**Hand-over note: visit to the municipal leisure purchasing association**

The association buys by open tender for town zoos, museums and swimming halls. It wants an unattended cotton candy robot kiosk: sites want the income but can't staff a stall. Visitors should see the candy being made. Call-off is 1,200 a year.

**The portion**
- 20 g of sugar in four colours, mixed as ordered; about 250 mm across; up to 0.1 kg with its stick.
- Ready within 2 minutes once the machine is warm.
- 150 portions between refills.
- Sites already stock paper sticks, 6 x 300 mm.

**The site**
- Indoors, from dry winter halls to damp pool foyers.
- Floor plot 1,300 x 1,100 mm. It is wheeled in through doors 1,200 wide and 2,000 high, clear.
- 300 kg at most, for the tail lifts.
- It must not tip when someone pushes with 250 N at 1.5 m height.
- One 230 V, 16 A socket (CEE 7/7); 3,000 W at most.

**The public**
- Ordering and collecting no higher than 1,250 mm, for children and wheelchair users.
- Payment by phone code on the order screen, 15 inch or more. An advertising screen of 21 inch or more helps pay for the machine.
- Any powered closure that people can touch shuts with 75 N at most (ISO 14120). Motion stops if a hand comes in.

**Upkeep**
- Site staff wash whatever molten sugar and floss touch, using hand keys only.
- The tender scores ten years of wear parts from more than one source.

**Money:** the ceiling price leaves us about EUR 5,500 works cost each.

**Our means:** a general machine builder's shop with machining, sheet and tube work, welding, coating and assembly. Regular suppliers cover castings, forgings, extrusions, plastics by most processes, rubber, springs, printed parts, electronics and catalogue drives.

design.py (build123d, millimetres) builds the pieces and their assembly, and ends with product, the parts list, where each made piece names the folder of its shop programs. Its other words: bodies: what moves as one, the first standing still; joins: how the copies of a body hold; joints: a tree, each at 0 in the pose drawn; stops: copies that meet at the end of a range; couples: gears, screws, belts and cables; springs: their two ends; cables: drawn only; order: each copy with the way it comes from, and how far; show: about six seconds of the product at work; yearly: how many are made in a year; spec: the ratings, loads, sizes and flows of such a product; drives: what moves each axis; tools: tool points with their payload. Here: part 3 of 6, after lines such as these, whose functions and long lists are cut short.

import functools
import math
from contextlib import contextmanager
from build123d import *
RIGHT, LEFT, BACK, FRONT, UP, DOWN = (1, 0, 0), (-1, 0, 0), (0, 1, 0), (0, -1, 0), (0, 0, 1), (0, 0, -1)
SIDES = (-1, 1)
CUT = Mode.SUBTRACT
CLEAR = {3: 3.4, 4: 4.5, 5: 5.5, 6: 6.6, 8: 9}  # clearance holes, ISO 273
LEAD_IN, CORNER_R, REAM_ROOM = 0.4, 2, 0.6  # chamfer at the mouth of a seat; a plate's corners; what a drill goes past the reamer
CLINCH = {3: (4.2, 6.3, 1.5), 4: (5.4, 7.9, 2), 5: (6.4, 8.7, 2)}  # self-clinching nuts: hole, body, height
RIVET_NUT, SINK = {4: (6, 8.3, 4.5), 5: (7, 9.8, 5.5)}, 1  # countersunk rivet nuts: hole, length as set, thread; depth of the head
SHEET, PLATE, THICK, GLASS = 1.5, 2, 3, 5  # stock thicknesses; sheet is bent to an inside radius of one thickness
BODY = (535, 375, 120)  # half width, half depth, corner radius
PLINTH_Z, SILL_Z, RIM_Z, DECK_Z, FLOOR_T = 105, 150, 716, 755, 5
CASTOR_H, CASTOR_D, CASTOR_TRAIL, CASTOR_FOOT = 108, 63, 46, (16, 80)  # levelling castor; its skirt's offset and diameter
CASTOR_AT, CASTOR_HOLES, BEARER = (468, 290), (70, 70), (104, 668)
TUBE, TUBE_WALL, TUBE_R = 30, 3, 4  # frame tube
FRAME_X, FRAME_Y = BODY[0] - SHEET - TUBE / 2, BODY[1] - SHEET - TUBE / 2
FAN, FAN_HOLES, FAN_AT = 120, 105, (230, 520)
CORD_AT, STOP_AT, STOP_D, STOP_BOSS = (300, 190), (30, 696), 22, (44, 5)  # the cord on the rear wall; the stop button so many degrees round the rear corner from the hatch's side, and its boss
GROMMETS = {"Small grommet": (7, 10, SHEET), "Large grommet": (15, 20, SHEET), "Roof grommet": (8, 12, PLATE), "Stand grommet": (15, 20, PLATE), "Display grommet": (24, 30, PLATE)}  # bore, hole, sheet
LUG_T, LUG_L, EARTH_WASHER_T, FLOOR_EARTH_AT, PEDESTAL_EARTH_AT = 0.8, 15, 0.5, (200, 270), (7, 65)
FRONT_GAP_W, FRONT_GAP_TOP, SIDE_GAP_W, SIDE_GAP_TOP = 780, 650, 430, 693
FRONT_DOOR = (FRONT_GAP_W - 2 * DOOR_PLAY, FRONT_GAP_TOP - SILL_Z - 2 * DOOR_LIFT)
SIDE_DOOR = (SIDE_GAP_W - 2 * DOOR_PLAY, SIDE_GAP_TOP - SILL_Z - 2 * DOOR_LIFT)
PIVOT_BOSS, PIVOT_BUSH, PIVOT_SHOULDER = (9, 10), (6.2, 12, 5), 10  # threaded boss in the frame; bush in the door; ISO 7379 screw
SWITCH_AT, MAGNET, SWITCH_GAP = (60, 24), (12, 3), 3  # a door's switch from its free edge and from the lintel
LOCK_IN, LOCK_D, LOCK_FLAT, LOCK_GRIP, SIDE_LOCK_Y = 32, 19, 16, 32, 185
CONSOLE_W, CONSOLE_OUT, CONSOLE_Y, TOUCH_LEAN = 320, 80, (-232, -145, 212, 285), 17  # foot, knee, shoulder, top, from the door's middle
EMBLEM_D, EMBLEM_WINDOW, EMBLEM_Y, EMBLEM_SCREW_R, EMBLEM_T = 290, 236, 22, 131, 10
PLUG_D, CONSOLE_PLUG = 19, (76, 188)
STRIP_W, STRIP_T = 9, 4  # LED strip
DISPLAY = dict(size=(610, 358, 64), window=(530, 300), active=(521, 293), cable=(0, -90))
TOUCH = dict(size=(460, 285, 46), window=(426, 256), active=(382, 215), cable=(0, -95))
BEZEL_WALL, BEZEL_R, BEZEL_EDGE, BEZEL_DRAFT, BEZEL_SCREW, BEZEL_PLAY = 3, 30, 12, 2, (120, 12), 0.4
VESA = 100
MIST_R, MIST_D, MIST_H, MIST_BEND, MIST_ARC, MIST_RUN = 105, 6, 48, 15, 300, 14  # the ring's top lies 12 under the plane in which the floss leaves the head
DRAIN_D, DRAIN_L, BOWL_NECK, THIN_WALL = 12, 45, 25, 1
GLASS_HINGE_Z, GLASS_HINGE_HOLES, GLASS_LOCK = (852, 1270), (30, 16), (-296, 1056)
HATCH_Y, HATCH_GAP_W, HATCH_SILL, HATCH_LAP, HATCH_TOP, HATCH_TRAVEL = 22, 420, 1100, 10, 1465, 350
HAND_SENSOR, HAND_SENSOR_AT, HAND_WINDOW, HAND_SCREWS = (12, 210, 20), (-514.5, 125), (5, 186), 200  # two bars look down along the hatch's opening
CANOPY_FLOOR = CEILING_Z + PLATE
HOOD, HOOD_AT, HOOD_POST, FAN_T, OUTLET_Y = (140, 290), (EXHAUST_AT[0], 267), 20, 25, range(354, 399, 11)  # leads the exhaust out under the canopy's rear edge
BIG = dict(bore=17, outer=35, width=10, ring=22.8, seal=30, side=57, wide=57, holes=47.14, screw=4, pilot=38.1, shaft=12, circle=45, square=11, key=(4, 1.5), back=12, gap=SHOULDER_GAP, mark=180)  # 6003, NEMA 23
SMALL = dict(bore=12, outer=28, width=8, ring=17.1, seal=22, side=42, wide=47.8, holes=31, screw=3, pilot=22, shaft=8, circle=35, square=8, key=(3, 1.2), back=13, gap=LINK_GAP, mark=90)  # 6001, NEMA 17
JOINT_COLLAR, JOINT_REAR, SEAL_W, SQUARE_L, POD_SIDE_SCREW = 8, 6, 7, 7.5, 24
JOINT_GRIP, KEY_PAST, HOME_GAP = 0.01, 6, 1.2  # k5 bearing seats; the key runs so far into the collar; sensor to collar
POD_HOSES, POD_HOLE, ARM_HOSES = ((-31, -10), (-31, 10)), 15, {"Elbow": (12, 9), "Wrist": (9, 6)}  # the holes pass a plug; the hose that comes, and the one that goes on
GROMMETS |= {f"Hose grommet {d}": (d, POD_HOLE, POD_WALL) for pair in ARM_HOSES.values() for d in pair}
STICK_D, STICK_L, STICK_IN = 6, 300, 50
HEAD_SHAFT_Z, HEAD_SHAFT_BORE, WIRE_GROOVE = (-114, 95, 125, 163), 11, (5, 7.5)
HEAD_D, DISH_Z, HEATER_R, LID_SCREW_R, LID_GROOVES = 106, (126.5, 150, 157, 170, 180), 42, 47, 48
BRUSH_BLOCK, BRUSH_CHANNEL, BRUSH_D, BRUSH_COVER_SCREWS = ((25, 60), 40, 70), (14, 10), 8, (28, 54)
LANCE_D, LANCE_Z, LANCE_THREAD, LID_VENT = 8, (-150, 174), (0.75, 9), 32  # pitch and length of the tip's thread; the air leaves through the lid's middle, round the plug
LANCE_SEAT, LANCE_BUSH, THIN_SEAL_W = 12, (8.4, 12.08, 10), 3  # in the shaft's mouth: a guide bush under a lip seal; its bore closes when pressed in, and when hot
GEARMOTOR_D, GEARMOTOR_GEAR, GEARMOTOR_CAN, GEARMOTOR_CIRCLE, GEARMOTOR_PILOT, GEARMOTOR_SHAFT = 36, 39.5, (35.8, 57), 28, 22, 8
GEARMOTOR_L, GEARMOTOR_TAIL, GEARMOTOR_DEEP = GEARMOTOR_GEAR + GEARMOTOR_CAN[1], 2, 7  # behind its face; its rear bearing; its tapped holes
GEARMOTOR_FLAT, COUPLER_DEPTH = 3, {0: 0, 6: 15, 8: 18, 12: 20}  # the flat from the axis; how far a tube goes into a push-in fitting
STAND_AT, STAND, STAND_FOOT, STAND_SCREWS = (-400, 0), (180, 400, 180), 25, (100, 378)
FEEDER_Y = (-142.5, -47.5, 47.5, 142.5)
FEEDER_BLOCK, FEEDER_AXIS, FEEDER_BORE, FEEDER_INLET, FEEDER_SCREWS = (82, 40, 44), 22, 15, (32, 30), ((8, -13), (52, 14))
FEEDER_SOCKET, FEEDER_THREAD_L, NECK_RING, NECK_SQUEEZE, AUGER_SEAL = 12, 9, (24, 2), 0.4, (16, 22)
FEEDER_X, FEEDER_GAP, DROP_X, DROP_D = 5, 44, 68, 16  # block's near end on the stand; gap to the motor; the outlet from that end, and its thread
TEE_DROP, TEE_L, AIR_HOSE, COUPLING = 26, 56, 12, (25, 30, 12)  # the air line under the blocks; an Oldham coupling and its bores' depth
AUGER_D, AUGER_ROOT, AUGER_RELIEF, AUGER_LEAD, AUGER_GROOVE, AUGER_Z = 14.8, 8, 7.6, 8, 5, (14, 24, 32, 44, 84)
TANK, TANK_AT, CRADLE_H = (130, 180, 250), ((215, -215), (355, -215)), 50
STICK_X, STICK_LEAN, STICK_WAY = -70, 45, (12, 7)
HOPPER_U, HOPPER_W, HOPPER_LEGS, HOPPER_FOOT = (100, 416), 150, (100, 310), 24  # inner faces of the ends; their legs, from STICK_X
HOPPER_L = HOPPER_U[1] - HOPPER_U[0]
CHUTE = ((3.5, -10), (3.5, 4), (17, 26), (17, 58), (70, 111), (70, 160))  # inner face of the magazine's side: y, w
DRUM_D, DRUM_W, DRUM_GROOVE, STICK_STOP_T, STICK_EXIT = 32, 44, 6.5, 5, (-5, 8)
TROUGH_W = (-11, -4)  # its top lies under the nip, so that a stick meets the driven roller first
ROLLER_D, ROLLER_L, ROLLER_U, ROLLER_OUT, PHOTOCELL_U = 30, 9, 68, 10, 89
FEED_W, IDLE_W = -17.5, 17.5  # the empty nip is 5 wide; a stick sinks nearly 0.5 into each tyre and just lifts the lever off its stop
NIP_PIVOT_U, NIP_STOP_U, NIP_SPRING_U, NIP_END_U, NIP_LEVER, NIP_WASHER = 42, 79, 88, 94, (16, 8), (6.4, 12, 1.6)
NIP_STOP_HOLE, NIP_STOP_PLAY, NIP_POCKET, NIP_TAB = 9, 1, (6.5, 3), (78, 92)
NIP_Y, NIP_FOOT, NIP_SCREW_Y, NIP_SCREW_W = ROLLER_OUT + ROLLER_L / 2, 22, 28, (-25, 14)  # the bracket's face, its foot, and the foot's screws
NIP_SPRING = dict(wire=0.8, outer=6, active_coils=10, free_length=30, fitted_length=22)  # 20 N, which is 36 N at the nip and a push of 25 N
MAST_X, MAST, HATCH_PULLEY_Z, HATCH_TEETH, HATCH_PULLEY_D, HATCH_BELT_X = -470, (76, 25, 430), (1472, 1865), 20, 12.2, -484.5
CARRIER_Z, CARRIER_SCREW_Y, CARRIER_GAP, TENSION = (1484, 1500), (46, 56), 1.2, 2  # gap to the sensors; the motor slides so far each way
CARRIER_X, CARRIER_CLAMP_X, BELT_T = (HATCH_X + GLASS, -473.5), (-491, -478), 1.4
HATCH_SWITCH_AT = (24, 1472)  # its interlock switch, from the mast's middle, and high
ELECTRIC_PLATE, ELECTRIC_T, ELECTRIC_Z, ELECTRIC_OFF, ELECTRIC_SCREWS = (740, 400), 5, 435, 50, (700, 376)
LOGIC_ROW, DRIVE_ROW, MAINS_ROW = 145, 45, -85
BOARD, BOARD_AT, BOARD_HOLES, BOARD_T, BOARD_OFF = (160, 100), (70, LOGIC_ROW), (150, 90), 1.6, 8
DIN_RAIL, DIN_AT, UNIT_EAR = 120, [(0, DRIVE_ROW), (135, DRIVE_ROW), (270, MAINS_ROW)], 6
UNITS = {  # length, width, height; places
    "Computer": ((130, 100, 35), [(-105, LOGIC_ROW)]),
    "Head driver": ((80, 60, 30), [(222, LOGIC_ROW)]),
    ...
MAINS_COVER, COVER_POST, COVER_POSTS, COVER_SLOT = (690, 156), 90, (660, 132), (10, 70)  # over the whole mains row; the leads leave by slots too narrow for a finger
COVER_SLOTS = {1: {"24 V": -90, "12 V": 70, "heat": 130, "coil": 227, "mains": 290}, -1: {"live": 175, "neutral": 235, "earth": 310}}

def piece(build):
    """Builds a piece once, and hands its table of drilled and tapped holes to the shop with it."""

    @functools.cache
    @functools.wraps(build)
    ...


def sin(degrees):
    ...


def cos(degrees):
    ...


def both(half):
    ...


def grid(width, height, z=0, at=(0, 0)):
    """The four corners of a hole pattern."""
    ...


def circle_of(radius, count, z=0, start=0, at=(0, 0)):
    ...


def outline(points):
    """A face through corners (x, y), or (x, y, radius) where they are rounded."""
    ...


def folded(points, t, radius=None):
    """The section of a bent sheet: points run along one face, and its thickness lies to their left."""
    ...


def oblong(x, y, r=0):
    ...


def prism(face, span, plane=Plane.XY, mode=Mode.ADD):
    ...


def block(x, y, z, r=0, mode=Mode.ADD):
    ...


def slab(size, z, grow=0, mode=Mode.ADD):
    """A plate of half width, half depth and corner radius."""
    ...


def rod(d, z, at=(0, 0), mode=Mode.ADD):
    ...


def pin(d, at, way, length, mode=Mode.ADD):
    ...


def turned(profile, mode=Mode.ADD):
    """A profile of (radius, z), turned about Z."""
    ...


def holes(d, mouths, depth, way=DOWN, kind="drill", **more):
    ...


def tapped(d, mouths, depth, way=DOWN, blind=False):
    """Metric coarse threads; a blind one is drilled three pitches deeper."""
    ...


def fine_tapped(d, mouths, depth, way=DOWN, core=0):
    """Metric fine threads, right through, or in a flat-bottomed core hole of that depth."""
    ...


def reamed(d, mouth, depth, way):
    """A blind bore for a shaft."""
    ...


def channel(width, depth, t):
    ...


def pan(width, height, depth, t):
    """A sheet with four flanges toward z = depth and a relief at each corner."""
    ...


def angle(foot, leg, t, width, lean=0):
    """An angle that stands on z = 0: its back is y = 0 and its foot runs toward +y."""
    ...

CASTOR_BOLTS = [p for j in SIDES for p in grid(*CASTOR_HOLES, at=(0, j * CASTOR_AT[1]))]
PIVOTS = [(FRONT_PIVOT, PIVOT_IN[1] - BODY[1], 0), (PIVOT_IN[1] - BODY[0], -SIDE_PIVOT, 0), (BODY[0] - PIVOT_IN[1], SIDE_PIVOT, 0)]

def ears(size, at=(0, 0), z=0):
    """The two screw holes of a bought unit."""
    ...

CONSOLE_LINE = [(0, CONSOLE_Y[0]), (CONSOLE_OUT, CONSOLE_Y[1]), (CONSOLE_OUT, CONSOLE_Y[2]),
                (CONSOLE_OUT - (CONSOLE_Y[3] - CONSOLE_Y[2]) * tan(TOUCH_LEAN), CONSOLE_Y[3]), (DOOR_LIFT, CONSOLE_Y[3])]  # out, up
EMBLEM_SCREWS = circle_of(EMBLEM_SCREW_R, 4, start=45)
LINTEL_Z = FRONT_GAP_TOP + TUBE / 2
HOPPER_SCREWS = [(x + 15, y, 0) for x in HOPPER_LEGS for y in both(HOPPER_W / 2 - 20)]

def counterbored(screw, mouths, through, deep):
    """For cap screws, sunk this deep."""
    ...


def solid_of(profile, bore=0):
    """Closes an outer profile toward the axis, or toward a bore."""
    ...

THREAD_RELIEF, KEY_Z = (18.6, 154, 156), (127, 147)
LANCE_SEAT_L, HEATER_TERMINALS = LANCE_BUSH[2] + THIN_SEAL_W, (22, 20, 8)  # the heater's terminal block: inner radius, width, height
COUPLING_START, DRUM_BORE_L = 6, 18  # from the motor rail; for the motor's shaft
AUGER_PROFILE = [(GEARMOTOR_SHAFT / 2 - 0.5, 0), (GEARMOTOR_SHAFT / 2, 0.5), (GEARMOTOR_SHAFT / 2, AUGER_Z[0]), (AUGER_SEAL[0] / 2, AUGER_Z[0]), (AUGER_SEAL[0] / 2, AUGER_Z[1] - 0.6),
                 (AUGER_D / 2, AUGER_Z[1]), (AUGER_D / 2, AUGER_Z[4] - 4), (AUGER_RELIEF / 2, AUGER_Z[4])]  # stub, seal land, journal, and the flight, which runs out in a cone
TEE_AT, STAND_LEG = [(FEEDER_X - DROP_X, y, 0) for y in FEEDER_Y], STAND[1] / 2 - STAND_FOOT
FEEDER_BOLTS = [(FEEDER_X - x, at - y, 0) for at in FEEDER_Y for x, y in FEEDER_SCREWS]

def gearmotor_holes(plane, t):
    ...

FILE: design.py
@piece
def make_stand():
    half, leg, top = STAND[1] / 2, STAND_LEG, STAND[2]
    with BuildPart() as stand:
        prism(folded([(-half, 0), (PLATE - leg, 0), (PLATE - leg, top - PLATE), (leg - PLATE, top - PLATE), (leg - PLATE, 0), (half, 0)], PLATE), both(STAND[0] / 2), Plane.YZ)
        holes(CLEAR[5], grid(*STAND_SCREWS), PLATE, UP)
        holes(CLEAR[4], [(x, y, top) for x, y, _ in FEEDER_BOLTS], PLATE)
        holes(26, [(x, y, top) for x, y, _ in TEE_AT], PLATE)
        for side in SIDES:
            holes(GROMMETS["Stand grommet"][1], [(TEE_AT[0][0], side * leg, top - TEE_DROP)], PLATE, (0, -side, 0))
    return stand.part


@piece
def make_motor_rail():
    with BuildPart() as rail:
        angle(22, 2 * FEEDER_AXIS + 2, PLATE, 2 * FEEDER_Y[-1] + 50)
        for at in FEEDER_Y:
            gearmotor_holes(Plane.XZ.shift_origin((at, 0, FEEDER_AXIS)), PLATE)
    return rail.part


@piece
def make_feeder_block():
    """The auger ends over a shaft as wide as its flight, down which the sugar drops into the air line."""
    length, w, h = FEEDER_BLOCK
    with BuildPart() as part:
        block((0, length), both(w / 2), (0, h))
        holes(FEEDER_BORE, [(0, 0, FEEDER_AXIS)], DROP_X + DROP_D / 2, RIGHT, "counterbore")
        holes(AUGER_SEAL[0] + 1, [(0, 0, FEEDER_AXIS)], THIN_SEAL_W + 2, RIGHT, "counterbore")
        holes(AUGER_SEAL[1], [(0, 0, FEEDER_AXIS)], THIN_SEAL_W, RIGHT, "seat")
        fine_tapped(DROP_D, [(DROP_X, 0, 0)], FEEDER_THREAD_L, UP, FEEDER_AXIS)
        fine_tapped(FEEDER_INLET[1], [(FEEDER_INLET[0], 0, h)], FEEDER_THREAD_L, core=FEEDER_SOCKET)
        holes(14, [(FEEDER_INLET[0], 0, h)], h - FEEDER_AXIS, kind="counterbore")
        holes(CLEAR[4], [(x, y, h) for x, y in FEEDER_SCREWS], h)
    return part.part


@piece
def make_auger():
    *_, relief, start, end = AUGER_Z
    with BuildPart() as auger:
        turned(solid_of(AUGER_PROFILE))
        section = Plane.XZ * oblong((AUGER_ROOT / 2, 8), (0, AUGER_GROOVE))
        groove = Solid.sweep(section, Wire([Edge.make_helix(AUGER_LEAD, AUGER_LEAD, AUGER_ROOT / 2)]), is_frenet=True)
        for z in range(start - AUGER_LEAD, end + 1, AUGER_LEAD):
            add(Pos(0, 0, z) * groove, mode=CUT)
        turned([(AUGER_RELIEF / 2, relief), (8, relief), (8, start), (AUGER_RELIEF / 2, start)], CUT)
    return auger.part


@piece
def make_cradle():
    with BuildPart() as cradle:
        pan(TANK_AT[1][0] - TANK_AT[0][0] + TANK[0] + 8, TANK[1] + 8, CRADLE_H, SHEET)
    return cradle.part


def leaned(x):
    """Where a point of the loft's floor, so far from the stick's way, lies in the magazine: u, w."""
    return x * cos(STICK_LEAN), -x * sin(STICK_LEAN)


def hopper_end(u, leg):
    """Square to the sticks from this face on, then upright down to its foot."""
    knee = (u * cos(STICK_LEAN) - leg) / sin(STICK_LEAN)
    prism(folded([(u, CHUTE[-1][1]), (u, knee), leaned(leg), leaned(leg + HOPPER_FOOT)], PLATE), both(HOPPER_W / 2), Plane.XZ)
    holes(CLEAR[4], [(leaned(x)[0], y, leaned(x)[1]) for x, y, _ in HOPPER_SCREWS if 0 < x - leg < HOPPER_FOOT], PLATE, (sin(STICK_LEAN), 0, cos(STICK_LEAN)))


@piece
def make_hopper_bearing_end():
    """A stick that the drum drops slides out through its slot."""
    u = HOPPER_U[0] - PLATE
    with BuildPart() as end:
        hopper_end(u, HOPPER_LEGS[0])
        holes(DRUM_D + 0.4, [(u, 0, DRUM_W)], PLATE, RIGHT)
        holes(CLEAR[4], [(u, NIP_SCREW_Y, w) for w in NIP_SCREW_W], PLATE, RIGHT)
        prism(oblong(both(CHUTE[0][0]), STICK_EXIT, 1), (u, HOPPER_U[0]), Plane.YZ, CUT)
    return end.part


@piece
def make_hopper_motor_end():
    with BuildPart() as end:
        hopper_end(HOPPER_U[1], HOPPER_LEGS[1])
        gearmotor_holes(Plane((HOPPER_U[1], 0, DRUM_W), UP, LEFT), PLATE)
    return end.part


@piece
def make_hopper_side():
    """Magazine for 300 sticks above the drum, funnel below it."""
    with BuildPart() as side:
        prism(folded(CHUTE[::-1], PLATE), both(HOPPER_L / 2), Plane.YZ)
    return side.part


@piece
def make_trough():
    with BuildPart() as trough:
        block(both(HOPPER_L / 2), both(CHUTE[0][0]), TROUGH_W)
    return trough.part


@piece
def make_stick_stop():
    """Keeps the sticks' ends over the drum's groove."""
    edge = [(y - 0.5, w) for y, w in ((CHUTE[3][0], DRUM_W + 12), *CHUTE[3:])]
    with BuildPart() as stop:
        prism(outline(edge + [(-y, w) for y, w in edge[::-1]]), (0, STICK_STOP_T))
        rod(DRUM_D + 1, (0, STICK_STOP_T), (0, DRUM_W), CUT)
    return stop.part


DRUM_START, DRUM_L = 3, HOPPER_L + 4  # from the motor's end plate
DRUM_GROOVE_Z = (4, HOPPER_L - DRUM_START - 0.5)


@piece
def make_drum():
    """Its groove takes one stick from the magazine at each turn."""
    with BuildPart() as drum:
        rod(DRUM_D, (0, DRUM_L))
        prism(oblong(both(DRUM_GROOVE / 2), DRUM_GROOVE_Z, DRUM_GROOVE / 2), (-DRUM_D / 2, DRUM_GROOVE - DRUM_D / 2), Plane.YZ, CUT)
        reamed(GEARMOTOR_SHAFT, (0, 0, 0), DRUM_BORE_L, UP)
        tapped(4, [(DRUM_D / 2, 0, 8)], DRUM_D / 2 - 3, LEFT)
    return drum.part


NIP_SPRING_W = IDLE_W + NIP_LEVER[0] / 2 - NIP_POCKET[1]  # the spring's seat in the lever
NIP_TAB_W, NIP_SPRING_Z = NIP_SPRING_W + NIP_SPRING["fitted_length"], NIP_WASHER[2] + NIP_LEVER[1] / 2
NIP_STOP = (NIP_STOP_U, IDLE_W + NIP_STOP_PLAY, 0)

NIP_LIFT = round(2 * math.degrees(math.atan2(NIP_STOP_PLAY, NIP_STOP_U - NIP_PIVOT_U)), 1)


@piece
def make_roller_bracket():
    """x is the magazine's u, and y its w."""
    end, near, low, high = HOPPER_U[0] - PLATE, NIP_PIVOT_U - 9, FEED_W - 20, IDLE_W + 9
    with BuildPart() as bracket:
        prism(outline([(ROLLER_U - 20, low, 6), (PHOTOCELL_U, low), (PHOTOCELL_U, high), (near, high, 6), (near, -10, 6)]), (-PLATE, 0))
        prism(folded([(end, -NIP_FOOT), (end, 0), (PHOTOCELL_U, 0)], PLATE), (-high, -low), Plane.XZ)
        prism(folded([(high - 1, -PLATE), (NIP_TAB_W + PLATE, -PLATE), (NIP_TAB_W + PLATE, NIP_SPRING_Z + 8)], PLATE), NIP_TAB, Plane.YZ)
        gearmotor_holes(Plane((ROLLER_U, FEED_W, 0)), PLATE)
        holes(PIVOT_BOSS[0] + 0.1, [(NIP_PIVOT_U, IDLE_W, 0)], PLATE)
        holes(10, [(ROLLER_U, IDLE_W, 0)], PLATE)  # clears the tip of the idle roller's screw
        tapped(4, [NIP_STOP], PLATE)
        tapped(4, [(NIP_SPRING_U, NIP_TAB_W + PLATE, NIP_SPRING_Z)], PLATE, FRONT)
        fine_tapped(5, [(PHOTOCELL_U, 0, 0)], PLATE)
        holes(CLEAR[4], [(end, w, NIP_Y - NIP_SCREW_Y) for w in NIP_SCREW_W], PLATE, LEFT)
    return bracket.part


@piece
def make_nip_lever():
    """Carries the idle roller; its pivot is the origin, and a screw's head in the large hole stops it both ways."""
    half, t = NIP_LEVER[0] / 2, NIP_LEVER[1]
    with BuildPart() as lever:
        end = NIP_END_U - NIP_PIVOT_U
        prism(outline([(-half, -half, half), (end, -half, CORNER_R), (end, half, CORNER_R), (-half, half, half)]), (0, t))
        holes(6, [(0, 0, t)], t, kind="ream")  # ISO 7379, 6 mm
        tapped(5, [(ROLLER_U - NIP_PIVOT_U, 0, t)], t)
        holes(NIP_STOP_HOLE, [(NIP_STOP_U - NIP_PIVOT_U, 0, t)], t, kind="jig")
        holes(NIP_POCKET[0], [(NIP_SPRING_U - NIP_PIVOT_U, half, t / 2)], NIP_POCKET[1], FRONT, "jig")
    return lever.part


@piece
def make_nip_spring():
    with BuildPart() as spring:
        rod(NIP_SPRING["outer"], (0, NIP_SPRING["fitted_length"]))
        rod(NIP_SPRING["outer"] - 2 * NIP_SPRING["wire"], (0, NIP_SPRING["fitted_length"]), mode=CUT)
    return spring.part


# ---------------------------------------------------------------- hatch drive

HATCH_STOP = (28, CARRIER_Z[1] + HATCH_TRAVEL + 4)
HATCH_SENSORS = [(HATCH_STOP[0], z) for z in (sum(CARRIER_Z) / 2, CARRIER_Z[0] + HATCH_TRAVEL + 4)]
BELT_BACK = HATCH_PULLEY_D / 2 + BELT_T


@piece
def make_mast():
    low, high = [z - CANOPY_FLOOR for z in HATCH_PULLEY_Z]
    with BuildPart() as mast:
        prism(channel(MAST[0], MAST[1], PLATE).rotate(Axis.Z, -90), (0, MAST[2]))
        for d, (y, z, _) in [(SMALL["pilot"] + 0.3, (0, high, 0))] + [(CLEAR[3], p) for p in grid(SMALL["holes"], SMALL["holes"], at=(0, high))]:  # NEMA 17, in slots that tension the belt
            prism(oblong((y - d / 2, y + d / 2), (z - d / 2 - TENSION, z + d / 2 + TENSION), d / 2), (0, PLATE), Plane.YZ, CUT)
        holes(PIVOT_BOSS[0] + 0.1, [(0, 0, low)], PLATE, RIGHT)
        holes(8.2, [(0, HATCH_SWITCH_AT[0], HATCH_SWITCH_AT[1] - CANOPY_FLOOR)], PLATE, RIGHT)
        tapped(5, [(0, HATCH_STOP[0], HATCH_STOP[1] - CANOPY_FLOOR)], PLATE, RIGHT)
        fine_tapped(5, [(0, y, z - CANOPY_FLOOR) for y, z in HATCH_SENSORS], PLATE, RIGHT)
    return mast.part


@piece
def make_carrier():
    length = CARRIER_X[1] - CARRIER_X[0]
    with BuildPart() as carrier:
        block(both((CARRIER_Z[1] - CARRIER_Z[0]) / 2), (BELT_BACK, CARRIER_SCREW_Y[1] + 6), (-length, 0))
        counterbored(3, [(0, y, 0) for y in CARRIER_SCREW_Y], length, 6)
        tapped(3, [(0, BELT_BACK, x - CARRIER_X[1]) for x in CARRIER_CLAMP_X], 5.5, BACK, blind=True)
    return carrier.part


@piece
def make_belt_clamp():
    with BuildPart() as clamp:
        block(both(8), (CARRIER_CLAMP_X[0] - CARRIER_X[1] - 4, 0), (0, PLATE), 1)
        holes(CLEAR[3], [(0, x - CARRIER_X[1], 0) for x in CARRIER_CLAMP_X], PLATE, UP)
    return clamp.part


# ---------------------------------------------------------------- electrics

DIN_SCREWS = [(x + dx, y, 0) for x, y in DIN_AT for dx in both(DIN_RAIL / 2 - 8)]
EARTH_AT = [(x, -185, 0) for x in (265, -70, 100, 40, 195)]  # from the cord; to the deck, the frame, the head's plate and its earth brush


@piece
def make_electric_plate():
    with BuildPart() as plate:
        block(both(ELECTRIC_PLATE[0] / 2), both(ELECTRIC_PLATE[1] / 2), (-ELECTRIC_T, 0), 6)
        holes(CLEAR[5], grid(*ELECTRIC_SCREWS), ELECTRIC_T)
        tapped(4, [p for size, places in UNITS.values() for at in places for p in ears(size, at)] + DIN_SCREWS + EARTH_AT, ELECTRIC_T)
        tapped(3, grid(*BOARD_HOLES, at=BOARD_AT), ELECTRIC_T)
        tapped(5, grid(*COVER_POSTS, at=(0, MAINS_ROW)), ELECTRIC_T)
    return plate.part


@piece
def make_mains_cover():
    """Its face is z = 0; the supplies breathe through the slits in it."""
    depth = COVER_POST + SHEET
    with BuildPart() as cover:
        pan(*MAINS_COVER, -depth, SHEET)
        for side, slots in COVER_SLOTS.items():
            for x in slots.values():
                prism(oblong([x + v for v in both(COVER_SLOT[0] / 2)], (-depth - 10, COVER_SLOT[1] - depth), 4), sorted((0, -side * MAINS_COVER[1])), Plane.XZ, CUT)
        with BuildSketch():
            with Locations((-130, 0)), GridLocations(100, 14, 4, 7):
                SlotOverall(86, 5)
        extrude(amount=-SHEET, mode=CUT)
        holes(CLEAR[5], grid(*COVER_POSTS), SHEET)
    return cover.part


@piece
def make_io_board():
    with BuildPart() as board:
        block(both(BOARD[0] / 2), both(BOARD[1] / 2), (0, BOARD_T))
        holes(3.2, grid(*BOARD_HOLES), BOARD_T, UP)
    return board.part


# ---------------------------------------------------------------- bought parts


def hexagon(across_flats, z, mode=Mode.ADD):
    prism(outline([p[:2] for p in circle_of(across_flats / 2 / cos(30), 6)]), z, mode=mode)


KEYS = {3: 2.5, 4: 3, 5: 4, 6: 5}
NUTS = {3: (5.5, 2.4), 4: (7, 3.2), 5: (8, 4.7), 8: (13, 6.8)}


@piece
def make_button_screw(d, length):
    r, h = {3: 2.85, 4: 3.8, 5: 4.75, 6: 5.25}[d], 0.55 * d
    with BuildPart() as screw:
        turned([(0, -length), (0.38 * d, -length), (d / 2, 0.12 * d - length), (d / 2, 0), (r, 0), (r, 0.15 * h), (0.88 * r, 0.45 * h), (0.42 * d, h), (0, h)])
        hexagon(KEYS[d] - 0.5 - 0.5 * (d > 4), (0.4 * h, h), CUT)
    return screw.part


@piece
def make_cap_screw(d, length):
    with BuildPart() as screw:
        rod(d, (-length, 0))
        rod({3: 5.5, 4: 7, 5: 8.5, 6: 10}[d], (0, d))
        hexagon(KEYS[d], (0.45 * d, d), CUT)
    return screw.part


@piece
def make_pan_screw(d, length):
    with BuildPart() as screw:
        turned([(0, -length), (d / 2, -length), (d / 2, 0), (2.8, 0), (2.8, 1.1), (1.6, 2.4), (0, 2.4)])
        block(both(1.4), both(0.35), (1, 2.4), mode=CUT)
        block(both(0.35), both(1.4), (1, 2.4), mode=CUT)
    return screw.part


@piece
def make_hex_bolt(d, length):
    with BuildPart() as bolt:
        rod(d, (-length, 0))
        hexagon(NUTS[d][0], (0, 5.3))
    return bolt.part


@piece
def make_set_screw(d, length):
    with BuildPart() as screw:
        turned([(0, -length), (0.38 * d, -length), (d / 2, 0.12 * d - length), (d / 2, 0), (0, 0)])
        hexagon(d / 2, (-2, 0), CUT)
    return screw.part


@piece
def make_nut(d, across_flats=None, height=None):
    with BuildPart() as nut:
        hexagon(across_flats or NUTS[d][0], (0, height or NUTS[d][1]))
        rod(d, (0, height or NUTS[d][1]), mode=CUT)
    return nut.part


@piece
def make_nylon_nut():
    """ISO 7040 M5."""
    with BuildPart() as nut:
        hexagon(8, (0, 4.7))
        rod(7.5, (4.7, 6.2))
        chamfer(nut.edges().sort_by(Axis.Z)[-1], 0.55)
        rod(5, (0, 6.2), mode=CUT)
    return nut.part


@piece
def make_ring(bore, outside, height):
    """A washer, a bearing's ring, a round nut or a ring of LEDs."""
    with BuildPart() as ring:
        rod(outside, (0, height))
        rod(bore, (0, height), mode=CUT)
    return ring.part


@piece
def make_clinch_nut(d):
    hole, body, height = CLINCH[d]
    with BuildPart() as nut:
        turned([(d / 2, -0.9), (hole / 2, -0.9), (hole / 2, 0), (body / 2, 0), (body / 2, height), (d / 2, height)])
    return nut.part


@piece
def make_rivet_nut(d):
    """Flush with the face that it is set in; the collar that folds up behind the wall is left off."""
    hole, length, tapped_l = RIVET_NUT[d]
    with BuildPart() as nut:
        turned([(d / 2, -length), (hole / 2, -length), (hole / 2, -SINK), (hole / 2 + SINK, 0), (d / 2 + 0.3, 0), (d / 2 + 0.3, tapped_l - length), (d / 2, tapped_l - length)])
    return nut.part


@piece
def make_insert(d, length):
    """Its knurl is left off."""
    with BuildPart() as insert:
        rod(d + 1, (-length, 0))
        rod(d, (-length, 0), mode=CUT)
    return insert.part


@piece
def make_magnet():
    with BuildPart() as magnet:
        rod(MAGNET[0], (0, MAGNET[1]))
    return magnet.part


@piece
def make_coupler(tube, hose):
    """A push-in fitting on a tube that ends at z = 0; without a hose it is a cap."""
    start, end = -COUPLER_DEPTH[tube], COUPLER_DEPTH[hose] + 2
    with BuildPart() as coupler:
        rod(1.5 * max(tube, hose) + 3, (start, end))
        rod(tube - 0.09, (start, 0), mode=CUT)  # collet and O-ring, as one tight bore
        if hose:
            rod(tube - 2 * THIN_WALL, (0, 2), mode=CUT)
            rod(hose, (2, end), mode=CUT)
    return coupler.part


SHOULDER_THREAD = (2.4, 9.5)  # ISO 7379, from the shoulder


@piece
def make_shoulder_screw(length):
    neck, tip = (-length - z for z in SHOULDER_THREAD)
    with BuildPart() as screw:
        turned([(0, tip), (2.5, tip), (2.5, neck), (1.93, neck), (1.93, -length), (2.98, -length), (2.98, 0), (5, 0), (5, 4.5), (0, 4.5)])
        hexagon(3, (2, 4.5), CUT)
    return screw.part


@piece
def make_standoff(d, length, stud):
    """Its stud points to -z."""
    with BuildPart() as standoff:
        hexagon(NUTS[d][0], (0, length))
        rod(d, (-stud, 0))
        rod(d, (length - 2 * d, length), mode=CUT)
    return standoff.part


@piece
def make_seal(bore, outside):
    r, rim = bore / 2, outside / 2
    with BuildPart() as seal:
        turned([(r, -4), (r, -3), (r + 1.5, 0), (rim, 0), (rim, -SEAL_W), (rim - 1, -SEAL_W), (rim - 1, -1.5), (r + 2, -1.5), (r + 1.5, -5)])
    return seal.part


@piece
def make_thin_seal(bore, outside):
    """Its open side is z = 0."""
    r, rim = bore / 2, outside / 2
    with BuildPart() as seal:
        turned([(r, -1), (r, 0), (r + 0.5, 0), (r + 0.9, -2), (rim - 0.6, -2), (rim - 0.6, 0), (rim, 0), (rim, -THIN_SEAL_W), (r + 0.5, -THIN_SEAL_W)])
    return seal.part


@piece
def make_tee():
    """Its threaded branch points up from z = 0, and the run swivels on it."""
    with BuildPart() as tee:
        rod(DROP_D, (0, FEEDER_THREAD_L - 1))
        hexagon(19, (-7, 0))
        rod(17, (-TEE_DROP, -7))
        pin(21, (0, -TEE_L / 2, -TEE_DROP), BACK, TEE_L)
        pin(AIR_HOSE, (0, -TEE_L / 2, -TEE_DROP), BACK, TEE_L, CUT)
        rod(11, (-TEE_DROP, FEEDER_THREAD_L), mode=CUT)
    return tee.part


COUPLING_SET_Z = (COUPLING[2] / 2, COUPLING[1] - COUPLING[2] / 2)


@piece
def make_coupling():
    """Two hubs and the sliding disc between them, drawn as one."""
    d, length, deep = COUPLING
    with BuildPart() as coupling:
        rod(d, (0, deep))
        rod(d - 1, (deep, length - deep))
        rod(d, (length - deep, length))
        for z in (0, length - deep):
            rod(GEARMOTOR_SHAFT, (z, z + deep), mode=CUT)
        tapped(4, [(d / 2, 0, z) for z in COUPLING_SET_Z], d / 2 - 3, LEFT)
    return coupling.part


@piece
def make_weld_boss():
    """Its foot spreads the electrical plate's weight over the thin wall."""
    with BuildPart() as boss:
        rod(16, (0, ELECTRIC_OFF))
        rod(40, (0, PLATE))
        rod(5, (0, ELECTRIC_OFF), mode=CUT)
    return boss.part


@piece
def make_hand_sensor():
    """Looks toward -z."""
    with BuildPart() as sensor:
        block(both(HAND_SENSOR[0] / 2), both(HAND_SENSOR[1] / 2), (0, HAND_SENSOR[2]), 1)
        for y in both(HAND_SCREWS / 2):
            rod(3, (0, 8), (0, y), CUT)
    return sensor.part


@piece
def make_o_ring(bore, cord):
    with BuildPart() as ring:
        Torus((bore + cord) / 2, cord / 2)
    return ring.part


@piece
def make_key():
    with BuildPart() as key:
        prism(oblong(both(2.5), KEY_Z, 2.5), (WIRE_GROOVE[1], WIRE_GROOVE[1] + 5), Plane.YZ)
    return key.part


CASTOR_AXLE = (-CASTOR_TRAIL, 0, CASTOR_D / 2 - CASTOR_H)


@piece
def make_castor_plate():
    with BuildPart() as plate:
        block(both(45), both(45), (-5, 0), 8)
        holes(9, grid(*CASTOR_HOLES), 5)
        rod(62, (-14, -5))
        rod(14, (-28, -14))
    return plate.part


@piece
def make_castor_body():
    """A cast skirt round the foot, with a window to the thumb wheel, and a fork for the wheel."""
    (x, _, z), (off, d) = CASTOR_AXLE, CASTOR_FOOT
    with BuildPart() as body:
        add(Pos(off, 0) * revolve(Plane.XZ * outline([(0, -98), (d / 2, -98, 8), (d / 2, -29, 12), (0, -29)]), Axis.Z, mode=Mode.PRIVATE))
        prism(outline([(0, -29), (x - 16, -29, 14), (x - 16, z - 14, 14), (0, z - 14)]), both(22), Plane.XZ)
        rod(58, (-29, -14))
        rod(14.1, (-28.1, -14), mode=CUT)
        rod(59, (-98, -38), (off, 0), CUT)
        prism(oblong(both(26), (-72, -42), 6), (off, off + d), Plane.YZ, CUT)
        pin(CASTOR_D + 3, (x, -15.2, z), BACK, 30.4, CUT)
        pin(10, (x, -24, z), BACK, 48)
    return body.part


@piece
def make_castor_foot():
    with BuildPart() as foot:
        turned([(0, -96), (28, -96, 3), (28, -60, 6), (6, -60), (6, -38), (0, -38)])
    return foot.part


@piece
def make_castor_thumb_wheel():
    with BuildPart() as wheel:
        rod(57, (-58, -46))
        rod(12, (-58, -46), mode=CUT)
        for x, y, _ in circle_of(30, 10):
            rod(10, (-58, -46), (x, y), CUT)
    return wheel.part


@piece
def make_castor_wheel():
    with BuildPart() as wheel:
        turned([(5.1, -15), (CASTOR_D / 2, -15, 4), (CASTOR_D / 2, 15, 4), (5.1, 15)])
    return wheel.part


def sector(r, start, end, z, mode=Mode.ADD):
    add(Rot(0, 0, start) * Solid.make_cylinder(r, z[1] - z[0], Plane.XY.offset(z[0]), end - start), mode=mode)


GLASS_LOCK_GRIP, LOCK_HEAD, GLASS_LOCK_HEAD = 2 * GLASS + 0.4, 2.5, 9


@piece
def make_lock_barrel(grip, head):
    with BuildPart() as barrel:
        rod(LOCK_D, (-grip, 0))
        block(both(LOCK_D), both(LOCK_FLAT / 2), (-grip, 0), mode=Mode.INTERSECT)
        if head == LOCK_HEAD:
            turned([(0, 0), (12.5, 0), (12.5, 1), (10.5, head), (0, head)])
        else:
            prism(outline([(-27, -15, 3), (15, -15, 15), (15, 15, 15), (-27, 15, 3)]), (0, head))
        rod(13, (-grip, head), mode=CUT)
        sector(7.6, 75, 195, (0.5 - grip, 4 - grip), CUT)  # the plug's quarter turn
    return barrel.part


@piece
def make_lock_plug(grip, head):
    with BuildPart() as plug:
        rod(12.8, (-grip, head))
        sector(7.4, 165, 195, (0.6 - grip, 3.9 - grip))
        block(both(3.5), both(3.5), (-grip - 1.9, -grip))
        block(both(0.8), both(3.8), (head - 4, head), mode=CUT)
        rod(4, (-grip - 2, 5 - grip), mode=CUT)
    return plug.part


@piece
def make_lock_cam():
    with BuildPart() as cam:
        block((-45, 8), both(8), (-2, 0), 7)
        block(both(3.52), both(3.52), (-2, 0), mode=CUT)
    return cam.part


GLASS_HINGE_OUT, GLASS_HINGE_LEAF = 5, 3


@piece
def make_hinge_leaf(side):
    """The fixed leaf (1) has the outer knuckles and the pin."""
    with BuildPart() as leaf:
        block(sorted((side * 5, side * 22)), both(15), (0, GLASS_HINGE_LEAF), 2)
        for y, length in ((-15, 8), (7, 8)) if side > 0 else ((-6.9, 13.8),):
            pin(9, (0, y, GLASS_HINGE_OUT), BACK, length)
            block(sorted((0, side * 8)), (y, y + length), (0.5, 6))
        pin(4 if side > 0 else 4.1, (0, -15, GLASS_HINGE_OUT), BACK, 30, Mode.ADD if side > 0 else CUT)
        holes(CLEAR[3], [(side * GLASS_HINGE_HOLES[0] / 2, y, 0) for y in both(GLASS_HINGE_HOLES[1] / 2)], GLASS_HINGE_LEAF, UP)
    return leaf.part


@piece
def make_hole_plug():
    r = PLUG_D / 2
    with BuildPart() as plug:
        turned([(0, 2.5), (r - 0.9, 2.5), (r - 0.9, -6), (r - 0.3, -6), (r + 0.4, -SHEET - 0.05), (r - 0.05, -SHEET - 0.05), (r - 0.05, 0), (12, 0), (12, 1.5), (9, 4), (0, 4)])
        for turn in (0, 60, 120):
            prism(Rot(0, 0, turn) * oblong(both(PLUG_D), both(1)), (-6, 0), mode=CUT)
    return plug.part


@piece
def make_grommet(bore, hole, t):
    """The sheet that it sits in lies under z = 0."""
    r, rim = hole / 2, hole / 2 + 0.6
    with BuildPart() as grommet:
        turned([(bore / 2, 2), (r + 2, 2, 1), (r + 2, 0), (r, 0), (r, -t), (rim, -t), (r - 0.5, -t - 2), (bore / 2, -t - 2)])
    return grommet.part


@piece
def make_earth_lug():
    with BuildPart() as lug:
        rod(8, (0, LUG_T))
        block((0, 8), both(2), (0, LUG_T))
        pin(4, (7, 0, 1.6), RIGHT, LUG_L - 7)
        holes(4.3, [(0, 0, 0)], LUG_T, UP)
    return lug.part


@piece
def make_gland():
    with BuildPart() as gland:
        rod(20, (-9, 0))
        hexagon(24, (0, 4))
        turned([(0, 4), (11, 4), (11, 18), (8, 22), (0, 22)])
        rod(13, (-9, 22), mode=CUT)
    return gland.part


@piece
def make_mains_plug():
    """CEE 7/7, with its pins toward +z."""
    with BuildPart() as plug:
        turned([(0, -55), (7, -55), (9, -35), (18.4, -18), (18.4, 0), (0, 0)])
        for x in both(9.5):
            rod(4.8, (0, 19), (x, 0))
    return plug.part


@piece
def make_monitor(kind):
    screen = {"display": DISPLAY, "touch": TOUCH}[kind]
    (w, h), front = screen["window"], screen["size"][2]
    with BuildPart() as monitor:
        block(both(w / 2 + 2), both(h / 2 + 2), (PLATE, front - BEZEL_WALL - 1), 7)
        block(both(w / 2 - 0.5), both(h / 2 - 0.5), (PLATE, front - 0.5), 4)
        block(both(screen["active"][0] / 2 + 1.2), both(screen["active"][1] / 2 + 1.2), (front - 3, front), mode=CUT)
        block([screen["cable"][0] + x for x in both(30)], [screen["cable"][1] + y for y in both(18)], (0, 20), mode=CUT)  # its sockets
        tapped(4, grid(VESA, VESA, PLATE), 8, UP)
    return monitor.part


@piece
def make_lcd(kind):
    screen = {"display": DISPLAY, "touch": TOUCH}[kind]
    with BuildPart() as lcd:
        block(both(screen["active"][0] / 2), both(screen["active"][1] / 2), (screen["size"][2] - 3, screen["size"][2] - 0.5))
    return lcd.part


@piece
def make_light_loop(size):
    with BuildPart() as strip:
        slab(size, (-STRIP_W, 0), STRIP_T)
        slab(size, (-STRIP_W, 0), mode=CUT)
    return strip.part


@piece
def make_console_light():
    foot = [(a + 0.1 * (b - a)) for a, b in zip(*CONSOLE_LINE[:2])]
    with BuildPart() as strip:
        prism(folded([(CONSOLE_OUT, CONSOLE_Y[2] - 6), CONSOLE_LINE[1], foot], STRIP_T, 2 * SHEET), both(STRIP_W / 2), Plane.ZY)
    return strip.part


@piece
def make_emblem_light():
    with BuildPart() as light:
        rod(EMBLEM_D - 8, (-PLATE, 0))
        rod(EMBLEM_WINDOW + 4, (-22, -PLATE))
        rod(EMBLEM_WINDOW, (-20, 0), mode=CUT)
        holes(CLEAR[4], EMBLEM_SCREWS, PLATE)
    return light.part


@piece
def make_fan():
    with BuildPart() as fan:
        block(both(FAN / 2), both(FAN / 2), (0, FAN_T), 6)
        rod(FAN - 4, (0, FAN_T), mode=CUT)
        rod(42, (0, 23))
        block(both(FAN / 2), both(2), (0, 2))
        for k in range(7):
            prism(outline([(-12, 4), (12, 20), (12, 22), (-12, 6)]), (15, FAN / 2 - 4), Plane(Rot(0, 0, 360 * k / 7) * Plane.YZ.location))
        tapped(4, grid(FAN_HOLES, FAN_HOLES), FAN_T, UP)
    return fan.part


@piece
def make_filter():
    with BuildPart() as frame:
        block(both(FAN / 2 + 2), both(FAN / 2 + 2), (0, 8), 6)
        rod(FAN - 6, (6, 8), mode=CUT)
        holes(CLEAR[4], grid(FAN_HOLES, FAN_HOLES), 8, UP)
    return frame.part


@piece
def make_unit(size):
    """A cased unit with two ears and a row of terminals along its lower edge."""
    length, w, h = size
    with BuildPart() as unit:
        block(both(length / 2), both(w / 2), (0, h), 3)
        block(both(length / 2 + 2 * UNIT_EAR), both(10), (0, PLATE), 3)
        block(both(length / 2 - 6), (-w / 2, 10 - w / 2), (h / 2, h), mode=CUT)
        holes(CLEAR[4], ears(size), PLATE, UP)
    return unit.part


STOP_BARREL, STOP_BLOCK = 12, (40, 30, 42)


@piece
def make_stop_button_head():
    with BuildPart() as button:
        turned([(0, -STOP_BARREL), (STOP_D / 2, -STOP_BARREL), (STOP_D / 2, 0), (15, 0), (15, 8), (11, 8), (11, 20), (20, 20), (20, 32, 6), (0, 32)])
    return button.part


@piece
def make_stop_button():
    """The contact block with its ring nut, behind z = 0."""
    with BuildPart() as contacts:
        block(both(STOP_BLOCK[0] / 2), both(STOP_BLOCK[1] / 2), (-STOP_BLOCK[2], 0), 2)
        rod(STOP_D, (-STOP_BARREL, 0), mode=CUT)
    return contacts.part


@piece
def make_din_rail():
    with BuildPart() as rail:
        prism(folded([(-17.5, 6.5), (-13.5, 6.5), (-13.5, 0), (13.5, 0), (13.5, 6.5), (17.5, 6.5)], 1, 0.5), both(DIN_RAIL / 2), Plane.YZ)
        holes(CLEAR[4], [(x - DIN_AT[0][0], 0, 0) for x, _, _ in DIN_SCREWS[:2]], 1, UP)
    return rail.part


@piece
def make_din_unit(size):
    w, h, d = size
    with BuildPart() as unit:
        block(both(w / 2), both(h / 2), (7.5, d - 22))
        block(both(w / 2), both(22), (d - 22, d))
        for side in SIDES:  # catches for EN 60715, 35 mm
            block(both(w / 2), sorted((side * 16.5, side * 20.5)), (7.5, 20), mode=CUT)
            prism(outline([(side * y, z) for y, z in ((17.5, 21), (17.5, 6.45), (16.9, 6.45), (18, 4), (18.8, 4), (18.8, 21))]), both(w / 2 - 4), Plane.YZ)
    return unit.part


@piece
def make_sensor(d, length):
    """A threaded barrel whose sensing face is z = 0."""
    with BuildPart() as sensor:
        rod(d, (0, length))
    return sensor.part


def square_body(side, z):
    half, corner = side / 2, side / 10
    prism(outline([(i * a, j * b) for i, j in ((1, 1), (-1, 1), (-1, -1), (1, -1)) for a, b in ((half, half - corner), (half - corner, half))[::i * j]]), z)


def d_shaft(d, z, flat):
    """A shaft with a flat toward +x."""
    rod(d, z)
    block((flat, d), both(d), (max(z[0], 4), z[1]), mode=CUT)


# Motors: flange square, hole square, screw, pilot, shaft and its length; lengths of gearhead and motor
MOTORS = {"Shoulder": (57, 47.14, 4, 38.1, 12, 24, 48, 56), "Elbow": (42, 31, 3, 22, 8, 24, 42, 40), "Wrist": (42, 31, 3, 22, 8, 24, 32, 34),
          "Spindle": (35, 26, 3, 22, 5, 20, 0, 34), "Hatch": (42, 31, 3, 22, 5, 22, 0, 34), "Head": (57, 47.14, 4, 38.1, 8, 36, 0, 95)}
BRAKE_L = {"Shoulder": 22, "Elbow": 16, "Wrist": 16, "Hatch": 16}  # spring-applied, on the motor's rear shaft
ENCODER_L, SOCKET_FLOOR, PLUG_SIZE = 12, 4, (8, 10, 22)  # the plug has two rows of three contacts, and is under 13 across its corners


def plug_section(grip=0):
    """One corner is cut off as its key."""
    x, y = ((side + grip) / 2 for side in PLUG_SIZE[:2])
    return outline([(-x, -y), (x, -y), (x, y - 1.5), (x - 1.5, y), (-x, y)])


@piece
def make_motor_plug():
    with BuildPart() as plug:
        prism(plug_section(0.06), (0, PLUG_SIZE[2]))
    return plug.part


@piece
def make_motor(name):
    """The gearhead's case, if it has one, and the stator; the flange is z = 0."""
    side, square, screw, pilot, shaft, _, gear, length = MOTORS[name]
    with BuildPart() as motor:
        square_body(side, (-gear - length, -gear))
        if gear:
            square_body(side, (-10, 0))
            rod(side - 1, (-gear, -10))
            rod(0.7 * side + 0.4, (3.8 - gear, -9.8), mode=CUT)
        rod(pilot, (0, 2))
        rod(0.55 * side + 0.4, (5.8 - gear - length, -gear - 5.8), mode=CUT)
        rod(shaft + 0.1, (-gear - length, 2), mode=CUT)
        if name in ("Elbow", "Wrist"):  # its driver's sockets: the bus that comes, and the one that goes on
            block((-43, -side / 2), both(18.5), (-gear - 14, -gear - 1), 1)
            for x, y in POD_HOSES:
                prism(Pos(x, y) * Rot(180, 0, 0) * plug_section(), (-gear - 14, -gear - SOCKET_FLOOR), mode=CUT)
        tapped(screw, grid(square, square), 2 * screw + 1)
    return motor.part


@piece
def make_rotor(name):
    side, _, _, _, shaft, out, gear, length = MOTORS[name]
    with BuildPart() as rotor:
        rod(0.55 * side, (6 - gear - length, -gear - 6))
        if gear:
            rod(shaft, (-gear - length, 10 - gear))
        else:
            d_shaft(shaft, (-length, out), shaft / 2 - 0.5)
    return rotor.part


@piece
def make_gear_output(name):
    """Planet carrier, and output shaft with its key."""
    side, _, _, _, shaft, out, gear, _ = MOTORS[name]
    joint = BIG if name == "Shoulder" else SMALL
    half = joint["key"][0] / 2 - 0.02
    with BuildPart() as output:
        rod(0.7 * side, (4 - gear, -10))
        rod(shaft, (-10, out))
        prism(oblong(both(half), (JOINT_REAR, JOINT_REAR + joint["width"] + KEY_PAST), half), (-shaft / 2 - joint["key"][1], 0), Plane.YZ)
        rod(shaft + 0.2, (4 - gear, 10.2 - gear), mode=CUT)
    return output.part


@piece
def make_brake(name):
    side, *_, gear, length = MOTORS[name]
    with BuildPart() as brake:
        rod(side - 3, (-gear - length - BRAKE_L[name], -gear - length))
    return brake.part


@piece
def make_encoder(name):
    side, *_, gear, length = MOTORS[name]
    back = -gear - length - BRAKE_L.get(name, 0)
    with BuildPart() as encoder:
        rod(side - 6, (back - ENCODER_L, back))
    return encoder.part


@piece
def make_gearmotor_gearbox():
    with BuildPart() as box:
        rod(GEARMOTOR_D, (-GEARMOTOR_GEAR, 0))
        chamfer(box.edges(), 0.4)
        with BuildSketch(Plane.XY.offset(-GEARMOTOR_DEEP - 1), Plane.XY.offset(2 - GEARMOTOR_GEAR)):
            Circle(GEARMOTOR_D / 2)
            Circle(GEARMOTOR_D / 2 - 0.4, mode=CUT)
        extrude(amount=0.5, mode=CUT)  # joints of front cover, ring gear and motor flange
        rod(GEARMOTOR_PILOT, (0, 2.5))
        for x, y, _ in circle_of(GEARMOTOR_CIRCLE / 2, 4, start=45):
            rod(3, both(GEARMOTOR_DEEP), (x, y), CUT)
        rod(GEARMOTOR_SHAFT + 0.2, both(GEARMOTOR_DEEP), mode=CUT)
    return box.part


@piece
def make_gearmotor():
    (d, can), end = GEARMOTOR_CAN, -GEARMOTOR_L
    with BuildPart() as motor:
        rod(d, (end, -GEARMOTOR_GEAR))
        fillet(motor.edges().group_by(Axis.Z)[0], 0.03 * d)
        rod(d + 0.16, (end + 0.15 * can, end + 0.75 * can))  # flux ring
        rod(0.32 * d, (end - GEARMOTOR_TAIL, end))
        with Locations([(x, 0, end - 2.5) for x in both(0.33 * d)]):
            Box(0.5, 0.09 * d, 7)  # terminals
    return motor.part


@piece
def make_gearmotor_shaft():
    with BuildPart() as shaft:
        rod(GEARMOTOR_SHAFT, (-GEARMOTOR_DEEP, 20))
        chamfer(shaft.edges().group_by(Axis.Z)[-1], 0.4)
        block((GEARMOTOR_FLAT, GEARMOTOR_SHAFT), both(GEARMOTOR_SHAFT), (5, 20), mode=CUT)
    return shaft.part


@piece
def make_pulley(bore, d, hub, width, screw=0):
    """From the hub's end; the teeth are left off."""
    rim = d / 2 + (2 if d < 20 else 3)
    with BuildPart() as pulley:
        turned([(bore / 2, 0), (rim, 0), (rim, hub + 1), (d / 2, hub + 1), (d / 2, hub + 1 + width), (rim, hub + 1 + width), (rim, hub + 2 + width), (bore / 2, hub + 2 + width)])
        if screw:
            tapped(screw, [(rim, 0, hub / 2)], rim - 1, LEFT)
    return pulley.part


@piece
def make_belt(centres, d, t, width):
    with BuildPart() as belt:
        block((-d / 2 - t, centres + d / 2 + t), both(d / 2 + t), both(width / 2), d / 2 + t)
        block((-d / 2, centres + d / 2), both(d / 2), both(width / 2), d / 2, CUT)
    return belt.part


@piece
def make_feed_roller():
    with BuildPart() as roller:
        rod(14, (0, 6))
        rod(ROLLER_D, (6, 6 + ROLLER_L))
        rod(GEARMOTOR_SHAFT, (0, 6 + ROLLER_L), mode=CUT)
        tapped(3, [(7, 0, 3)], 4, LEFT)
    return roller.part


@piece
def make_heater():
    with BuildPart() as heater:
        rod(HEAD_D - 2, (-6, 0))
        rod(64, (-6, 0), mode=CUT)
        block((-33, -HEATER_TERMINALS[0]), both(HEATER_TERMINALS[1] / 2), (-HEATER_TERMINALS[2], 0))
        holes(CLEAR[3], circle_of(HEATER_R, 3, start=60), 6)
    return heater.part


@piece
def make_brush():
    with BuildPart() as brush:
        block(both(3), both(2), (0, 3))
        rod(BRUSH_D + 0.08, (3, 31))
    return brush.part


NECK_L, NECK_NOSE = FEEDER_SOCKET - NECK_RING[1] + NECK_SQUEEZE, 4

@piece
def make_canister():
    """The collar over its neck holds the slide gate, which is shut before it is unscrewed."""
    r = FEEDER_INLET[1] / 2
    with BuildPart() as canister:
        turned([(7, 0), (r - 1, 0), (r - 1, NECK_NOSE), (r, NECK_NOSE), (r, NECK_L), (19, NECK_L), (19, 24), (44, 54), (44, 225), (46, 225), (46, 240, 3), (0, 240), (0, 238), (42, 238), (42, 55), (7, 13)])
    return canister.part


@piece
def make_tank():
    w, d, h = TANK
    with BuildPart() as tank:
        block(both(w / 2), both(d / 2), (0, h), 18)
        fillet(tank.edges().group_by(Axis.Z)[-1] + tank.edges().group_by(Axis.Z)[0], 10)
        rod(50, (h, h + 25), (0, 45))
        block(both(w / 2 - 6), both(d / 2 - 6), (4, h - 4), 16, CUT)
        rod(30, (h - 5, h + 25), (0, 45), CUT)
    return tank.part


@piece
def make_stick():
    with BuildPart() as stick:
        rod(STICK_D, (0, STICK_L))
    return stick.part


# ---------------------------------------------------------------- places and order of assembly

AT, BODIES, JOINS, STEPS = {}, {"frame": []}, [], [[]]
ON = ["frame"]


def place(name, where, body=None):
    AT.setdefault(name, []).append(where)
    copy = f"{name}-{len(AT[name])}"
    BODIES.setdefault(body or ON[-1], []).append(copy)
    return copy


def step(copies, way, travel):
    STEPS[-1].append({"put": copies, "from": [round(v, 5) for v in Vector(way).normalized()], "travel": travel})


def by_way_of(*moves):
    """The last step goes round a corner: its moves, from its place outward."""
    STEPS[-1][-1] = {"put": STEPS[-1][-1]["put"], "path": [[round(v, 3) for v in Vector(move)] for move in moves]}


def axis_of(where, way=UP):
    return (Location((0, 0, 0), where.orientation) * Pos(way)).position


def put(name, places, way=None, travel=60, body=None, **joins):
    """Puts copies in, each from the given way or else along its own z; a join names one partner for all, or one for each."""
    copies = []
    for k, where in enumerate(places if isinstance(places, list) else [places]):
        copies.append(place(name, where, body))
        coming = way[k] if isinstance(way, list) else way or axis_of(where)
        step(copies[-1:], coming, travel)
        for kind, partner in joins.items():
            JOINS.append([copies[-1], partner[k] if isinstance(partner, list) else partner, kind])
    return copies if isinstance(places, list) else copies[0]


def unit(parts, where, way=None, travel=60, **joins):
    """The parts of one bought unit, as (name, body) or (name, body, own place), in one step."""
    copies = [place(p[0], where * p[2] if len(p) > 2 else where, p[1]) for p in parts]
    step(copies, way or axis_of(where), travel)
    JOINS.extend([copies[0], partner, kind] for kind, partner in joins.items())
    return copies


def seat(point, way=UP):
    return Plane(point, z_dir=way).location


def screws(name, frame, points, way=UP, body=None, **joins):
    """Screws, or nuts, that bear on these points of a frame, with their heads that way."""
    copies = [place(name, frame * seat(p, way), body) for p in points]
    step(copies, axis_of(frame, way), 10 + (int(name.rpartition("x")[2]) if "x" in name[-3:] else 12))
    JOINS.extend([copy, partner, kind] for copy in copies for kind, partner in joins.items())
    return copies


def wound(name, where):
    copy = place(name, where)
    STEPS[-1].append({"put": [copy], "in_place": "wound"})
    return copy


def lifted(points, z):
    return [(p[0], p[1], z) for p in points]


@contextmanager
def aside(name, way, travel):
    """What is built on the bench, and then brought in as one."""
    STEPS.append([])
    yield
    steps = STEPS.pop()
    STEPS[-1].append({"group": name, "steps": steps})
    step(["@" + name], way, travel)


@contextmanager
def on(body):
    ON.append(body)
    yield
    ON.pop()


def with_nuts(name, where, nuts, way=None, travel=60, **joins):
    """A sheet whose clinch nuts, given as (thread, places, way), are pressed in before it is put in."""
    with aside(f"{name.lower()} {len(AT.get(name, [])) + 1} with its nuts", way or axis_of(where), travel):
        copy = put(name, where, **joins)
        for d, points, out in nuts:
            screws(f"Clinch nut M{d}", where, points, out, press=copy)
    return copy


JOINTS, STOPS, COUPLES, DRIVES = [], [], [], []


def hinge(name, base, frame, span=None, **more):
    JOINTS.append({"name": name, "type": "hinge", "on": base, "moves": name, "at": tuple(frame.position), "axis": tuple(axis_of(frame)), **({"range": span} if span else {}), **more})


def drive(joint, by, rated, peak, speed, brake=False):
    DRIVES.append({"joint": joint, "by": by[:2], "rated": rated, "peak": peak, "speed": speed, "brake": brake})


def gearmotor(name, frame, t=PLATE):
    """A 36 mm gear motor behind a sheet of thickness t, as a driven axis."""
    copies = unit([("Gear motor gearbox", None), ("Gear motor shaft", name), ("Gear motor", None)], frame, -axis_of(frame))
    screws("Button screw M3x6", frame, circle_of(GEARMOTOR_CIRCLE / 2, 4, t, 45))
    hinge(name, "frame", frame)
    drive(name, copies, 3, 3, 360)


def set_screw(d, length, frame, tip, z, body=None, side=1):
    """Along x, with its tip at this radius."""
    return screws(f"Set screw M{d}x{length:g}", frame, [(side * (tip + length), 0, z)], (side, 0, 0), body)[0]


def earth_stud(frame):
    """A screw of its own on bare metal, with a serrated washer and a ring terminal; gives the place where the wire leaves."""
    put("Earth washer", frame, travel=20)
    put("Earth lug", frame * Pos(0, 0, EARTH_WASHER_T), travel=20)
    screws("Button screw M4x6", frame, [(0, 0, EARTH_WASHER_T + LUG_T)])
    return frame * Pos(LUG_L, 0, EARTH_WASHER_T + 1.6)


def coupler(name, frame, tube):
    """A push-in fitting on a tube's end; gives the place where its hose leaves."""
    put(name, frame, travel=25, press=tube)  # pushed on by hand; its toothed collet holds the tube and its O-ring seals
    return frame * Pos(0, 0, COUPLER_DEPTH[FITTINGS[name][1]] + 2)


def cam_lock(name, kind, frame, grip, t, locked, cam_later=None):
    """Barrel and plug from outside; nut, cam and screw from inside."""
    turn = Rot(0, 0, 0 if locked else -90)
    barrel, plug = unit([(f"{kind} barrel", None), (f"{kind} plug", name, turn)], frame)
    screws("Lock nut", frame, [(0, 0, -t)], DOWN)
    put("Lock cam", frame * turn * Pos(0, 0, -grip), -axis_of(frame), body=name)
    screws("Button screw M4x6", frame, [(0, 0, -grip - 2)], DOWN, name)
    if cam_later is not None:
        cam_later += STEPS[-1][-2:]
        del STEPS[-1][-2:]
    hinge(name, ON[-1], frame, (-90, 0) if locked else (0, 90), holds_by=[barrel, plug])
    STOPS.extend({"joint": name, "at": end, "between": [plug, barrel]} for end in JOINTS[-1]["range"])


def facing_front(x, y, z, turn=0):
    return Plane((x, y, z), (cos(turn), 0, sin(turn)), FRONT).location


def along(turn, out, z, length):
    """A tube that lies along the wall that faces this way; 0 is the front."""
    return Rot(0, 0, turn) * Plane((length / 2, -out, z), FRONT, LEFT).location


ORIGIN, OVER = Location(), Rot(180, 0, 0)
FLOOR = Pos(0, 0, SILL_Z)
FITTINGS = {"Hose coupler": (12, 12), "Lance coupler": (LANCE_D, 12), "Mist coupler": (MIST_D, MIST_D), "Mist cap": (MIST_D, 0)}  # tube, hose
CORNERS = [(i, j) for j in SIDES for i in SIDES]
WALLS = {"front": (0, BODY[1], FRONT_DOOR, FRONT_GAP_TOP), "left": (-90, BODY[0], SIDE_DOOR, SIDE_GAP_TOP), "right": (90, BODY[0], SIDE_DOOR, SIDE_GAP_TOP)}

# Every screw of the arm, the head unit, the feeders, the locks and the door pivots, and every set screw, is set with medium threadlocker; the lid, the shaping blade and the bowl come off for washing.

# 1. The base is MIG welded in a jig, powder coated, and then takes its rivet nuts.
floor = put("Floor", FLOOR)
screws("Pivot boss", FLOOR * Pos(0, 0, -PIVOT_BOSS[1]), PIVOTS, weld=floor)
put("Plinth", [Pos(0, 0, PLINTH_Z) * Rot(0, 0, a) for a in (0, 180)], DOWN, weld=floor)
for x in both(CASTOR_AT[0]):
    with aside(f"bearer at {x}", DOWN, 60):
        bearer = put("Bearer", Pos(x, 0, CASTOR_H))
        put("Weld nut", [Pos(x, 0, CASTOR_H + THICK) * Pos(p) for p in CASTOR_BOLTS], weld=bearer)
    JOINS.append([bearer, floor, "weld"])
put("Cradle", FLOOR * Pos((TANK_AT[0][0] + TANK_AT[1][0]) / 2, TANK_AT[0][1]), weld=floor)
uprights = put("Upright", [FLOOR * Pos(i * (FRONT_GAP_W + TUBE) / 2, j * FRAME_Y) for i, j in CORNERS], weld=floor)
side_uprights = put("Side upright", [FLOOR * Pos(i * FRAME_X, j * (SIDE_GAP_W + TUBE) / 2) for i, j in CORNERS], weld=floor)
lintels = put("Lintel", [along(a, FRAME_Y, LINTEL_Z, FRONT_GAP_W) for a in (0, 180)], [FRONT, BACK], weld=uprights[::2])
